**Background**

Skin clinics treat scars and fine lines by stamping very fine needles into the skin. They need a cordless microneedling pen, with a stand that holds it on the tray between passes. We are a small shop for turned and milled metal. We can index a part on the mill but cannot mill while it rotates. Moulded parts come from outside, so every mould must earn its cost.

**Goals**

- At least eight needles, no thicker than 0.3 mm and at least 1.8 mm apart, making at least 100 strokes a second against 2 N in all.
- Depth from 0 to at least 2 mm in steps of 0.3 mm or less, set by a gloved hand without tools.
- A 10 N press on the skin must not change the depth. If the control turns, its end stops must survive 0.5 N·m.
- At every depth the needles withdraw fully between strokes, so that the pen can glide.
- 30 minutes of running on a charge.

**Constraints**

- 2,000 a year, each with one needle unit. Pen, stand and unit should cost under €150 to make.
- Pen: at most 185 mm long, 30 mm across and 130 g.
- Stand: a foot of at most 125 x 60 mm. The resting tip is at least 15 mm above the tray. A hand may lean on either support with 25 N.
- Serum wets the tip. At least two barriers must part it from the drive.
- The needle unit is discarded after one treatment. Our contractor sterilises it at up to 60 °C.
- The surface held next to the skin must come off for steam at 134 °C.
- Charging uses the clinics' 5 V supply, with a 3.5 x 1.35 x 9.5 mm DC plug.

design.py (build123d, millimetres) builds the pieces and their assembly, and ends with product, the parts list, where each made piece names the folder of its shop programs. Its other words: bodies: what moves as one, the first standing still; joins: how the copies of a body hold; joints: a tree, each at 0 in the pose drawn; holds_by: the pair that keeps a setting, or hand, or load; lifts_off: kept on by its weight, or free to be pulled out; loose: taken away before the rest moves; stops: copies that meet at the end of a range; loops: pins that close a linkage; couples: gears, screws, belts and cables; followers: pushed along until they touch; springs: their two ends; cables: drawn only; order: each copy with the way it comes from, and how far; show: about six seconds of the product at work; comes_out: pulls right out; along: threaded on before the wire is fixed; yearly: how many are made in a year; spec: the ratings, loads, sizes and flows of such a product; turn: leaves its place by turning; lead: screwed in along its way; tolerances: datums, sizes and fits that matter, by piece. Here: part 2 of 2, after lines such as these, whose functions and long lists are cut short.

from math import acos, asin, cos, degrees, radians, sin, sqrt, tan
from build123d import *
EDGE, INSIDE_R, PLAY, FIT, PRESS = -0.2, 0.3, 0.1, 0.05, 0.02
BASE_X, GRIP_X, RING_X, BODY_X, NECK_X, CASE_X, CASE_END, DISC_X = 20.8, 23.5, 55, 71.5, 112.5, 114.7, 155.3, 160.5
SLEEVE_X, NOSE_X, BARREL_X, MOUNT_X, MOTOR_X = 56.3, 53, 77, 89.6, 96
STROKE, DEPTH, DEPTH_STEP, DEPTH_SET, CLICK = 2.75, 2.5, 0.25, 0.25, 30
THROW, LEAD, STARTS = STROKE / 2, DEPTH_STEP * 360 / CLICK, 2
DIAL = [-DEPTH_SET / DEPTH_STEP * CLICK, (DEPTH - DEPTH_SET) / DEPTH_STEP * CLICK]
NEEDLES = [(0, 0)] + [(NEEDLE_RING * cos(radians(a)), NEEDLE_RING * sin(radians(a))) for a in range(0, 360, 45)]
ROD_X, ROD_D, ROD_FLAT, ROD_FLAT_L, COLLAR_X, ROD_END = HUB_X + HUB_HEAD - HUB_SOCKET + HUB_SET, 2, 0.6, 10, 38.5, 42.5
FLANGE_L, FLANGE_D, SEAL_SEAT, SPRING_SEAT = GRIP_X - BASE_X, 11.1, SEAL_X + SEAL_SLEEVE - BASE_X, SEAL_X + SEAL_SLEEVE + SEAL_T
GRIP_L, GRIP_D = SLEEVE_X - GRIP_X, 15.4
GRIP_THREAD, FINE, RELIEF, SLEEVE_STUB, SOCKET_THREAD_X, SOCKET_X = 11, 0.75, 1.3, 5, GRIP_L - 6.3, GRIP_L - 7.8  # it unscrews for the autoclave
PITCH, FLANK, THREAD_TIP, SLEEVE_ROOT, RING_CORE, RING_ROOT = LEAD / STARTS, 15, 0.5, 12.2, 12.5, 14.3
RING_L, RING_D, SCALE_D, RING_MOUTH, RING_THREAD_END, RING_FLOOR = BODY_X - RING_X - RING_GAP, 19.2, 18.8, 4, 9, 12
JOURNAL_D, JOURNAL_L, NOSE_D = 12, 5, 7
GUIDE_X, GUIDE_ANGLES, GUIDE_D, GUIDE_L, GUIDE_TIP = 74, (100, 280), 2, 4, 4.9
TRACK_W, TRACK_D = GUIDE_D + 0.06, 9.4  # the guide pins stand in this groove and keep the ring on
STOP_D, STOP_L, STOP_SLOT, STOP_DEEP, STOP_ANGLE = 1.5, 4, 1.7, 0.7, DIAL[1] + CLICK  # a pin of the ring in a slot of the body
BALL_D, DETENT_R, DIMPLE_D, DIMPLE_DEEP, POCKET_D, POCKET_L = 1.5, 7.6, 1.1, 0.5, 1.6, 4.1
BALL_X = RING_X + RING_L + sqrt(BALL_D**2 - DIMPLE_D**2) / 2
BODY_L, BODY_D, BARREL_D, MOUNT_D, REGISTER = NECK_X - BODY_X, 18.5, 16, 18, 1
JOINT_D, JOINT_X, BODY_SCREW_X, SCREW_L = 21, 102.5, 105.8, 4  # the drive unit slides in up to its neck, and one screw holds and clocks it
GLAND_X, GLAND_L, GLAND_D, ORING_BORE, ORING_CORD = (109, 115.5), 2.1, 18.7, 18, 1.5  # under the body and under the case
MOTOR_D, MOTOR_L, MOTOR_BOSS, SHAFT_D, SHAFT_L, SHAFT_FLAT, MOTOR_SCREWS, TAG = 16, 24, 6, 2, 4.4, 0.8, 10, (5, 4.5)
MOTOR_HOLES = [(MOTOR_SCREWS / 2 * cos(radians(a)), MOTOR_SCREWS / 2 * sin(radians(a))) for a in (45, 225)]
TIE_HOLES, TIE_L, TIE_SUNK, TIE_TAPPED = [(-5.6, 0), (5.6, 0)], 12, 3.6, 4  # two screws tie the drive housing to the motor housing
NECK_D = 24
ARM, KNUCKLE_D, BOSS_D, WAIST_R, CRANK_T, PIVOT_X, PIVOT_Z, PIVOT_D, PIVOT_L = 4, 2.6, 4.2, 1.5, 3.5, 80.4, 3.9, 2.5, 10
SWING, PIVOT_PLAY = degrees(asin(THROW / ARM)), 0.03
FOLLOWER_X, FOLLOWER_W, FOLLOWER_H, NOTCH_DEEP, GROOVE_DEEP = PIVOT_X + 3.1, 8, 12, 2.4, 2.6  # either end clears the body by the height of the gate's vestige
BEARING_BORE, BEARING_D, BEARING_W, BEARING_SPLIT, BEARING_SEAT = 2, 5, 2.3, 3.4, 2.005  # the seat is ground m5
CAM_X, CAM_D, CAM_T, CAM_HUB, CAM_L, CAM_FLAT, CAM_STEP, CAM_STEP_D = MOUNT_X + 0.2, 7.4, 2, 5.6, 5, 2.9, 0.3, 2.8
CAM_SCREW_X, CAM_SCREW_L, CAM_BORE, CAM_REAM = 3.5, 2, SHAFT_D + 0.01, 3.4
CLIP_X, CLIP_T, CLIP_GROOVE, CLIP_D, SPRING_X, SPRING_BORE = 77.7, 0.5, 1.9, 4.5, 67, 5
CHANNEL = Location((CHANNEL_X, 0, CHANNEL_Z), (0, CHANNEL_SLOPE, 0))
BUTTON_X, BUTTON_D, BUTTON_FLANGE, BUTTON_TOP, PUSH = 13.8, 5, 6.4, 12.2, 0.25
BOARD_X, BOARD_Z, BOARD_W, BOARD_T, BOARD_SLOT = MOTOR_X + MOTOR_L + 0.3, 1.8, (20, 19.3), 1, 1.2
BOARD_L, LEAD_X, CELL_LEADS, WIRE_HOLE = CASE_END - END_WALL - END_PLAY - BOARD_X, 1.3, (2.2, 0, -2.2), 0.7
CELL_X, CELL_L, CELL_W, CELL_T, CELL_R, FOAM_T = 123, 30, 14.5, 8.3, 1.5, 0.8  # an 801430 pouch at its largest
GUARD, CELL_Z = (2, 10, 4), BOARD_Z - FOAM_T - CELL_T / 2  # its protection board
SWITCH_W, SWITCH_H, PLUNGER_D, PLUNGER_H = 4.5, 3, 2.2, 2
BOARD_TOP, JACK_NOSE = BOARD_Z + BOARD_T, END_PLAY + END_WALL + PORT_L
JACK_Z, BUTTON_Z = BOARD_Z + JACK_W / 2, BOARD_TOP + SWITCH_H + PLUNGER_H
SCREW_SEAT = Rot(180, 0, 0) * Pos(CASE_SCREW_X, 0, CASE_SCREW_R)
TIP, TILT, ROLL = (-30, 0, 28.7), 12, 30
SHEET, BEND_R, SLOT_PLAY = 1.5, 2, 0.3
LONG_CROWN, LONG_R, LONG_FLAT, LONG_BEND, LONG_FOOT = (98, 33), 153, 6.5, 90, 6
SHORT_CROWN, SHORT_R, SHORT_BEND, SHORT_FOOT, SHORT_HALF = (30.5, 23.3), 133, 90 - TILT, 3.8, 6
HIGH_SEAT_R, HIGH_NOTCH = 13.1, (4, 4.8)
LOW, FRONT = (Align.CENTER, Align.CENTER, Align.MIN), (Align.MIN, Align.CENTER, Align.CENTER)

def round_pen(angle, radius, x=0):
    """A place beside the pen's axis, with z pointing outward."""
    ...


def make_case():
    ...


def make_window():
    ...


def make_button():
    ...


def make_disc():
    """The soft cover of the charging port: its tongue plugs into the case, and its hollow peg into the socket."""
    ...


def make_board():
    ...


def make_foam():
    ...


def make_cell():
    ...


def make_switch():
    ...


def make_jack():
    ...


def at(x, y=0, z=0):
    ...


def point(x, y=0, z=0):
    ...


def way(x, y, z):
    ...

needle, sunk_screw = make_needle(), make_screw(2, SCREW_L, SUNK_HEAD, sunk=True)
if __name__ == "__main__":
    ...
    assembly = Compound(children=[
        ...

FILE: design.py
        at(CASE_X) * make_case(),  # Power case-1
        at(CASE_X) * SCREW_SEAT * sunk_screw,  # Case screw-1
        at(CASE_X) * CHANNEL * make_window(),  # Window-1
        at(CASE_X + BUTTON_X, 0, BUTTON_Z) * Rot(0, -90, 0) * make_button(),  # Button-1
        at(DISC_X) * make_disc(),  # Rear disc-1
        at(BOARD_X, 0, BOARD_Z) * make_board(),  # Board-1
        at(CASE_X + BUTTON_X, 0, BOARD_TOP) * make_switch(),  # Switch-1

        at(CASE_X + BUTTON_X, 0, BOARD_TOP + SWITCH_H - 1) * Cylinder(PLUNGER_D / 2, PLUNGER_H + 1, align=LOW),  # Switch plunger-1
        at(BOARD_X + BOARD_L, 0, JACK_Z) * make_jack(),  # Charging socket-1
        at(CELL_X, 0, BOARD_Z - FOAM_T) * make_foam(),  # Foam tape-1
        at(CELL_X, 0, CELL_Z) * make_cell(),  # Cell-1
    ])


def made(name, material, finish, **more):
    return {name: {"folder": name.lower().replace(" ", "_"), "material": material, "finish": finish, **more}}


def thread(male, d, pitch, start, end, y=0, z=0):
    return {"male": male, "d": d, "pitch": pitch, "from": [start, y, z], "to": [end, y, z]}


def put(names, source, travel):
    return {"put": names.split(", "), "from": source, "travel": travel}


def lead(colour, y, into_board, *run):
    """A wire along its run of (x, z, heading), which ends in its hole in the board."""
    run += ((BOARD_X + LEAD_X, BOARD_Z + BOARD_T / 2, into_board),)
    return {"d": 0.6, "finish": colour + " plastic", "through": [["pen", point(x, y, z), heading] for x, z, heading in run]}


BACK, AHEAD, UP, DOWN, SIDE = way(1, 0, 0), way(-1, 0, 0), way(0, 0, 1), way(0, 0, -1), way(0, -1, 0)
OFF_STAND = [-sin(radians(TILT)), 0, cos(radians(TILT))]
ALUMINIUM, SILVER, ANODISED, BLACK = "aluminium 6061-T6", "aluminium", "black anodised", "black plastic"
MOTOR = "coreless DC motor 16 x 24 with ball bearings for 10 N radial at 5 mm, 3.7 V 2 W, 7000 rpm at 2 mNm, stall 14 mNm, 4.2 mNm/A, 1.1 ohm"
BEARING, SWITCH = "ball bearing 682ZZ 2 x 5 x 2.3", "sealed tactile switch 4.5 x 4.5 x 5, 1.6 N"
STEEL, POWDER, STAINLESS = "structural steel S355", "#28292b paint", {"material": "stainless steel 304", "finish": "stainless steel"}
CRADLES = {"Short arch-1": point(RING_X, 0, -GRIP_D / 2), "Long arch-1": [LONG_CROWN[0] + LONG_FLAT + BEND_R, 0, LONG_CROWN[1] + BEND_R + HIGH_NOTCH[0]]}
NEEDLE_COPIES = [f"Needle-{k + 1}" for k in range(len(NEEDLES))]

product = {
    "name": "Microneedling pen with stand",
    "yearly": 2000,
    "pieces": {
        **made("Stand plate", STEEL, POWDER),
        **made("Long arch", STEEL, POWDER),
        **made("Short arch", STEEL, POWDER),
        **made("Cartridge shell", "PC", "#303134 clear"),
        **made("Cartridge base", "PC", "#2a2b2d plastic"),
        **made("Needle hub", "ABS", "#55575a plastic"),
        **made("Needle", "stainless steel 304", "stainless steel"),
        **made("Needle rod", "ABS", "#55575a plastic"),
        **made("Rod seal", "silicone", "white rubber"),
        **made("Rod spring", "stainless steel 304", "stainless steel"),
        **made("Grip", ALUMINIUM, SILVER, threads=[thread(False, GRIP_THREAD, FINE, SOCKET_THREAD_X, GRIP_L)]),
        **made("Depth sleeve", "brass C360", "brass", threads=[thread(True, GRIP_THREAD, FINE, -SLEEVE_STUB, -RELIEF)]),
        **made("Depth ring", ALUMINIUM, ANODISED),
        **made("Detent spring", "stainless steel 304", "stainless steel"),
        **made("Body", ALUMINIUM, SILVER),
        **made("Drive housing", ALUMINIUM, "grey anodised"),
        **made("Slide", "stainless steel 420", "stainless steel"),
        **made("Piston cup", ALUMINIUM, SILVER),
        **made("Slide spring", "stainless steel 304", "stainless steel"),
        **made("Bellcrank", "phosphor bronze", "bronze"),
        **made("Follower", "acetal (POM)", "white plastic"),
        **made("Eccentric", "brass C360", "brass"),
        **made("Motor housing", ALUMINIUM, ANODISED),
        **made("Power case", "ABS", "#242527 plastic"),
        **made("Window", "acrylic", "#0b0b0d plastic"),
        **made("Button", "ABS", "chrome"),
        **made("Rear disc", "silicone", "#242527 rubber"),
        **made("Board", "FR4", "green"),
        **made("Foam tape", "foam", "grey foam"),
        "Guide pin": {"bought": f"ISO2338 {GUIDE_D}x{GUIDE_L}", **STAINLESS},
        "Eccentric screw": {"bought": f"ISO4026 M1.6x{CAM_SCREW_L}"},
        "Stop pin": {"bought": f"ISO2338 {STOP_D}x{STOP_L}"},
        "Motor screw": {"bought": f"ISO4762 M1.6x{SCREW_L}"},
        "Housing screw": {"bought": f"ISO4762 M1.6x{TIE_L}"},
        "Body screw": {"bought": f"ISO10642 M2x{SCREW_L}", **STAINLESS},
        "Case screw": {"bought": f"ISO10642 M2x{SCREW_L}", **STAINLESS},
        "Detent ball": {"bought": f"BALL {BALL_D}"},
        "Slide clip": {"bought": f"DIN6799 {CLIP_GROOVE}"},
        "Pivot pin": {"bought": f"hardened and ground dowel pin ISO 8734 {PIVOT_D} x {PIVOT_L}", "material": "bearing steel 100Cr6", "finish": "steel"},
        "O-ring": {"bought": f"ORING {ORING_BORE}x{ORING_CORD}"},
        "Bearing inner ring": {"bought": BEARING, "material": "bearing steel 100Cr6", "finish": "steel"},
        "Bearing outer ring": {"bought": BEARING, "material": "bearing steel 100Cr6", "finish": "steel"},
        "Motor": {"bought": MOTOR, "material": "steel", "finish": "zinc steel", "grams": 22, "threads": [thread(False, 1.6, 0.35, 0, 3, y, z) for y, z in MOTOR_HOLES]},
        "Motor shaft": {"bought": MOTOR, "material": "steel", "finish": "steel"},
        "Switch": {"bought": SWITCH, "material": "PA6", "finish": BLACK, "grams": 0.2},
        "Switch plunger": {"bought": SWITCH, "material": "PA6", "finish": BLACK},
        "Charging socket": {"bought": "mid-mount DC socket 3.5 x 1.3, 5 V 1 A", "material": "PA6", "finish": BLACK, "grams": 0.6},
        "Cell": {"bought": "lithium polymer cell 801430, 3.7 V 300 mAh 10C, with protection and thermistor", "material": "aluminium", "finish": SILVER, "grams": 7},
    },
    "bodies": {
        "stand": ["Stand plate-1", "Long arch-1", "Short arch-1"],
        "pen": ["Body-1", "Guide pin-1", "Guide pin-2", "Body screw-1", "Detent spring-1", "Drive housing-1", "Housing screw-1", "Housing screw-2", "Slide spring-1",
                "Pivot pin-1", "Motor housing-1", "O-ring-1", "O-ring-2", "Motor-1", "Motor screw-1", "Motor screw-2",
                "Power case-1", "Case screw-1", "Window-1", "Board-1", "Switch-1", "Charging socket-1", "Foam tape-1", "Cell-1"],
        "ring": ["Depth ring-1", "Stop pin-1"],
        "ball": ["Detent ball-1"],
        "nose": ["Depth sleeve-1", "Grip-1", "Cartridge base-1", "Cartridge shell-1", "Rod seal-1", "Rod spring-1"],
        "rotor": ["Motor shaft-1", "Eccentric-1", "Eccentric screw-1", "Bearing inner ring-1"],
        "roller": ["Bearing outer ring-1"],
        "follower": ["Follower-1"],
        "bellcrank": ["Bellcrank-1"],
        "slide": ["Slide-1", "Slide clip-1", "Piston cup-1"],
        "needles": ["Needle rod-1", "Needle hub-1", *NEEDLE_COPIES],
        "cover": ["Rear disc-1"],
        "button": ["Button-1", "Switch plunger-1"],  # the button only rests on the plunger and has its own float
    },
    # Every screw takes a removable thread-locker that is safe on ABS; it has no join of its own
    "joins": [
        # TIG: the feet from below and ground flush, the crossing all round its slot
        ["Long arch-1", "Stand plate-1", "weld"], ["Short arch-1", "Stand plate-1", "weld"], ["Short arch-1", "Long arch-1", "weld"],
        ["Cartridge shell-1", "Cartridge base-1", "glue"], ["Needle hub-1", "Needle rod-1", "glue"], *[[n, "Needle hub-1", "glue"] for n in NEEDLE_COPIES],
        ["Pivot pin-1", "Drive housing-1", "press"], ["Bearing inner ring-1", "Eccentric-1", "press"], ["Stop pin-1", "Depth ring-1", "glue"],
        ["Guide pin-1", "Body-1", "press"], ["Guide pin-2", "Body-1", "press"], ["Piston cup-1", "Slide-1", "glue"], ["Board-1", "Motor housing-1", "glue"],
        ["Switch-1", "Board-1", "solder"], ["Charging socket-1", "Board-1", "solder"], ["Foam tape-1", "Board-1", "glue"], ["Cell-1", "Foam tape-1", "glue"],
        ["Window-1", "Power case-1", "glue"],
    ],
    "joints": [
        {"name": "lift", "type": "slide", "on": "stand", "moves": "pen", "at": point(BODY_X), "axis": OFF_STAND, "range": [0, 15], "lifts_off": True, "comes_out": True, "holds_by": "hand"},
        {"name": "dial", "type": "hinge", "on": "pen", "moves": "ring", "at": point(GUIDE_X), "axis": AHEAD, "range": DIAL, "holds_by": ["Detent ball-1", "Depth ring-1"]},
        {"name": "click", "type": "slide", "on": "pen", "moves": "ball", "at": point(BALL_X, 0, DETENT_R), "axis": BACK, "range": [0, 0.3]},
        {"name": "depth", "type": "slide", "on": "pen", "moves": "nose", "at": point(SLEEVE_X), "axis": BACK, "range": [-DEPTH_SET, DEPTH - DEPTH_SET]},
        {"name": "motor", "type": "hinge", "on": "pen", "moves": "rotor", "at": point(MOTOR_X), "axis": AHEAD},
        {"name": "bearing", "type": "hinge", "on": "rotor", "moves": "roller", "at": point(CAM_X, 0, THROW), "axis": AHEAD},
        {"name": "shuttle", "type": "slide", "on": "pen", "moves": "follower", "at": point(FOLLOWER_X), "axis": DOWN, "range": [0, STROKE]},
        {"name": "rock", "type": "hinge", "on": "pen", "moves": "bellcrank", "at": point(PIVOT_X, 0, PIVOT_Z), "axis": way(0, 1, 0), "range": [0, 2 * SWING]},
        {"name": "stroke", "type": "slide", "on": "pen", "moves": "slide", "at": point(SPRING_X), "axis": AHEAD, "range": [0, STROKE]},
        {"name": "stamp", "type": "slide", "on": "nose", "moves": "needles", "at": point(BASE_X), "axis": AHEAD, "range": [-DEPTH_SET, STROKE + DEPTH - DEPTH_SET]},
        # The cover sticks in the socket and the case, and is pulled off to charge
        {"name": "uncover", "type": "slide", "on": "pen", "moves": "cover", "at": point(DISC_X), "axis": BACK, "range": [0, 8], "loose": True},
        {"name": "press", "type": "slide", "on": "pen", "moves": "button", "at": point(CASE_X + BUTTON_X, 0, BUTTON_Z), "axis": DOWN, "range": [0, PUSH]},
    ],
    "stops": [{"joint": "dial", "at": end, "between": ["Stop pin-1", "Body-1"]} for end in DIAL],
    "loops": [
        {"between": ["follower", "roller"], "type": "slot", "at": point(CAM_X - CAM_STEP - BEARING_W / 2, 0, THROW), "axis": AHEAD, "along": SIDE},
        {"between": ["follower", "bellcrank"], "type": "slot", "at": point(PIVOT_X + ARM * cos(radians(SWING)), 0, PIVOT_Z + THROW), "axis": SIDE, "along": BACK},
    ],
    "couples": [{"follows": "depth", "drive": "dial", "ratio": LEAD / 360, "between": ["Depth sleeve-1", "Depth ring-1"], "starts": STARTS}],
    "followers": [
        {"joint": "stroke", "between": ["Slide-1", "Bellcrank-1"], "toward": -1},
        {"joint": "stamp", "between": ["Needle rod-1", "Piston cup-1"], "toward": -1},
        {"joint": "click", "between": ["Detent ball-1", "Depth ring-1"], "toward": -1},
    ],
    "springs": [
        {"copy": "Rod spring-1", "from": ["nose", point(SPRING_SEAT)], "to": ["needles", point(COLLAR_X)]},
        {"copy": "Slide spring-1", "from": ["pen", point(SPRING_X)], "to": ["slide", point(CLIP_X)]},
        {"copy": "Detent spring-1", "from": ["ball", point(BALL_X + BALL_D / 2, 0, DETENT_R)], "to": ["pen", point(BODY_X + POCKET_L, 0, DETENT_R)]},
    ],
    "cables": [
        *[lead(colour, side * TAG[0], DOWN, (MOTOR_X + MOTOR_L + 1, TAG[1], BACK), (BOARD_X + 6, TAG[1] - 0.5, DOWN))  # a loop of slack for soldering
          for colour, side in (("red", 1), ("black", -1))],
        *[lead(colour, y, UP, (BOARD_X + LEAD_X, CELL_Z + GUARD[2] / 2, UP)) for colour, y in zip(("red", "yellow", "black"), CELL_LEADS)],
    ],
    "order": [
        put("Stand plate-1", [0, 0, 1], 10),
        {"group": "arches", "steps": [
            {"put": ["Long arch-1"]},
            {**put("Short arch-1", [-1, 0, 0], 20), "turn": {"at": [SHORT_CROWN[0], 0, SHORT_CROWN[1] - SHORT_R], "axis": [0, -1, 0], "angle": 32}}]},
        put("@arches", [0, 0, 1], 10),
        {"group": "pen", "steps": [
            {"put": ["Body-1"]},
            put("Detent spring-1", AHEAD, 8), put("Detent ball-1", AHEAD, 4),
            {"group": "depth unit", "steps": [
                {"put": ["Depth ring-1"]},
                put("Stop pin-1", BACK, 5), {**put("Depth sleeve-1", AHEAD, 10), "lead": LEAD, "at": point(SLEEVE_X)}]},
            put("@depth unit", AHEAD, 10),
            *[put(f"Guide pin-{k + 1}", way(0, -sin(radians(a)), cos(radians(a))), 6) for k, a in enumerate(GUIDE_ANGLES)],
            {"group": "drive unit", "steps": [
                {"put": ["Motor housing-1"]},
                put("Motor-1, Motor shaft-1", BACK, 33), put("Motor screw-1, Motor screw-2", AHEAD, 12),
                {"group": "crank", "steps": [{"put": ["Eccentric-1"]}, put("Bearing inner ring-1, Bearing outer ring-1", AHEAD, 5)]},
                put("@crank", AHEAD, 10), put("Eccentric screw-1", DOWN, 10), put("O-ring-1", AHEAD, 26), put("O-ring-2", BACK, 10),
                # Pivot, knuckles, follower and slide are packed with PTFE grease, as are the depth thread, the pins' track and the detent
                {"group": "drive", "steps": [
                    {"put": ["Drive housing-1"]},
                    put("Slide spring-1", BACK, 30),
                    {"group": "clipped slide", "steps": [{"put": ["Slide-1"]}, put("Slide clip-1", UP, 8)]},
                    put("@clipped slide", BACK, 55), put("Bellcrank-1", BACK, 15), put("Pivot pin-1", SIDE, 16), put("Follower-1", BACK, 10)]},
                # On the bench the follower's slot is open at both ends: a finger lines its groove up with the bearing
                put("@drive", AHEAD, 6), put("Housing screw-1, Housing screw-2", AHEAD, 50)]},
            put("@drive unit", BACK, 70), put("Body screw-1", DOWN, 8),
            # Zero: with the dial at 0 and the sleeve pressed back, a gauge on the sleeve's shoulder holds the cup while its retaining compound sets
            put("Piston cup-1", AHEAD, 8), put("Grip-1", AHEAD, 18),
            {"group": "electronics", "steps": [
                {"put": ["Board-1"]},
                put("Switch-1, Switch plunger-1", UP, 5), put("Charging socket-1", UP, 5), put("Foam tape-1", DOWN, 5), put("Cell-1", DOWN, 5)]},
            put("@electronics", BACK, 5), put("Power case-1", BACK, 45), put("Case screw-1", DOWN, 8),
            put("Button-1", UP, 8), put("Window-1", UP, 5), put("Rear disc-1", BACK, 8),
            # In a clean room: the needles are bonded against a height jig, and the cartridge is packed and sterilised
            {"group": "cartridge", "steps": [
                {"put": ["Cartridge base-1"]},
                put("Rod seal-1", BACK, 10), put("Rod spring-1", BACK, 10), put("Needle rod-1", BACK, 32),
                {"group": "needle head", "steps": [{"put": ["Needle hub-1"]}, put(", ".join(NEEDLE_COPIES), AHEAD, 3)]},
                put("@needle head", AHEAD, 12), put("Cartridge shell-1", AHEAD, 20)]},
            {**put("@cartridge", AHEAD, 22), "lead": PITCH, "at": point(GRIP_X)}]},
        put("@pen", OFF_STAND, 15),
    ],
    "show": [
        {"move": {"lift": 15}, "seconds": 0.8},
        {"move": {"dial": DIAL[1]}, "seconds": 1.5},
        {"move": {"press": PUSH}, "seconds": 0.3},
        {"move": {"press": 0}, "light": True, "seconds": 0.2},
        {"move": {"motor": 2160}, "seconds": 3, "steady": True},
    ],
    # The guide pins and their track set the ring's seam, and with it how deep the stop pin stands in its slot
    "tolerances": {
        "Body": {"datums": [[BODY_L, 0, NECK_D / 2], [JOURNAL_L / 2, 0, JOURNAL_D / 2]], "features": [
            *[{"at": list(round_pen(a, DETENT_R, GUIDE_X - BODY_X).position), "d": GUIDE_D - PRESS, "size": "H7", "position": 0.08} for a in GUIDE_ANGLES],
            {"at": list(round_pen(CLICK / 2, DETENT_R).position), "place": 0.03}, {"at": [STOP_DEEP, 0, -DETENT_R], "place": 0.03}]},
        "Depth ring": {"datums": [list(round_pen(CLICK / 2, DETENT_R, RING_L).position), [RING_L + 1, 0, (JOURNAL_D - FIT) / 2]], "features": [
            {"at": [GUIDE_X - RING_X + side * TRACK_W / 2, 0, (TRACK_D + JOURNAL_D) / 4], "place": 0.02} for side in (-1, 1)]},
    },
    "spec": {
        "volts": 3.7, "watts": 2, "run_hours": 0.5,
        # Starting torque: 3.5 V drives 2.4 A, or 8C, through the motor and 0.35 ohm of supply; running, the mean is under 2 N mm
        "work": [{"drive": "motor", "by": "motor", "out": "stroke", "travel": STROKE, "newtons": 2, "rated": 10}],
        "loads": [{"joint": "dial", "newton_metres": 0.5}, {"joint": "press", "newtons": 30},
                  *[{"on": name, "newtons": 25, "way": [0, 0, -1], "at": at_cradle} for name, at_cradle in CRADLES.items()]],  # a hand leans on the pen
    },
}
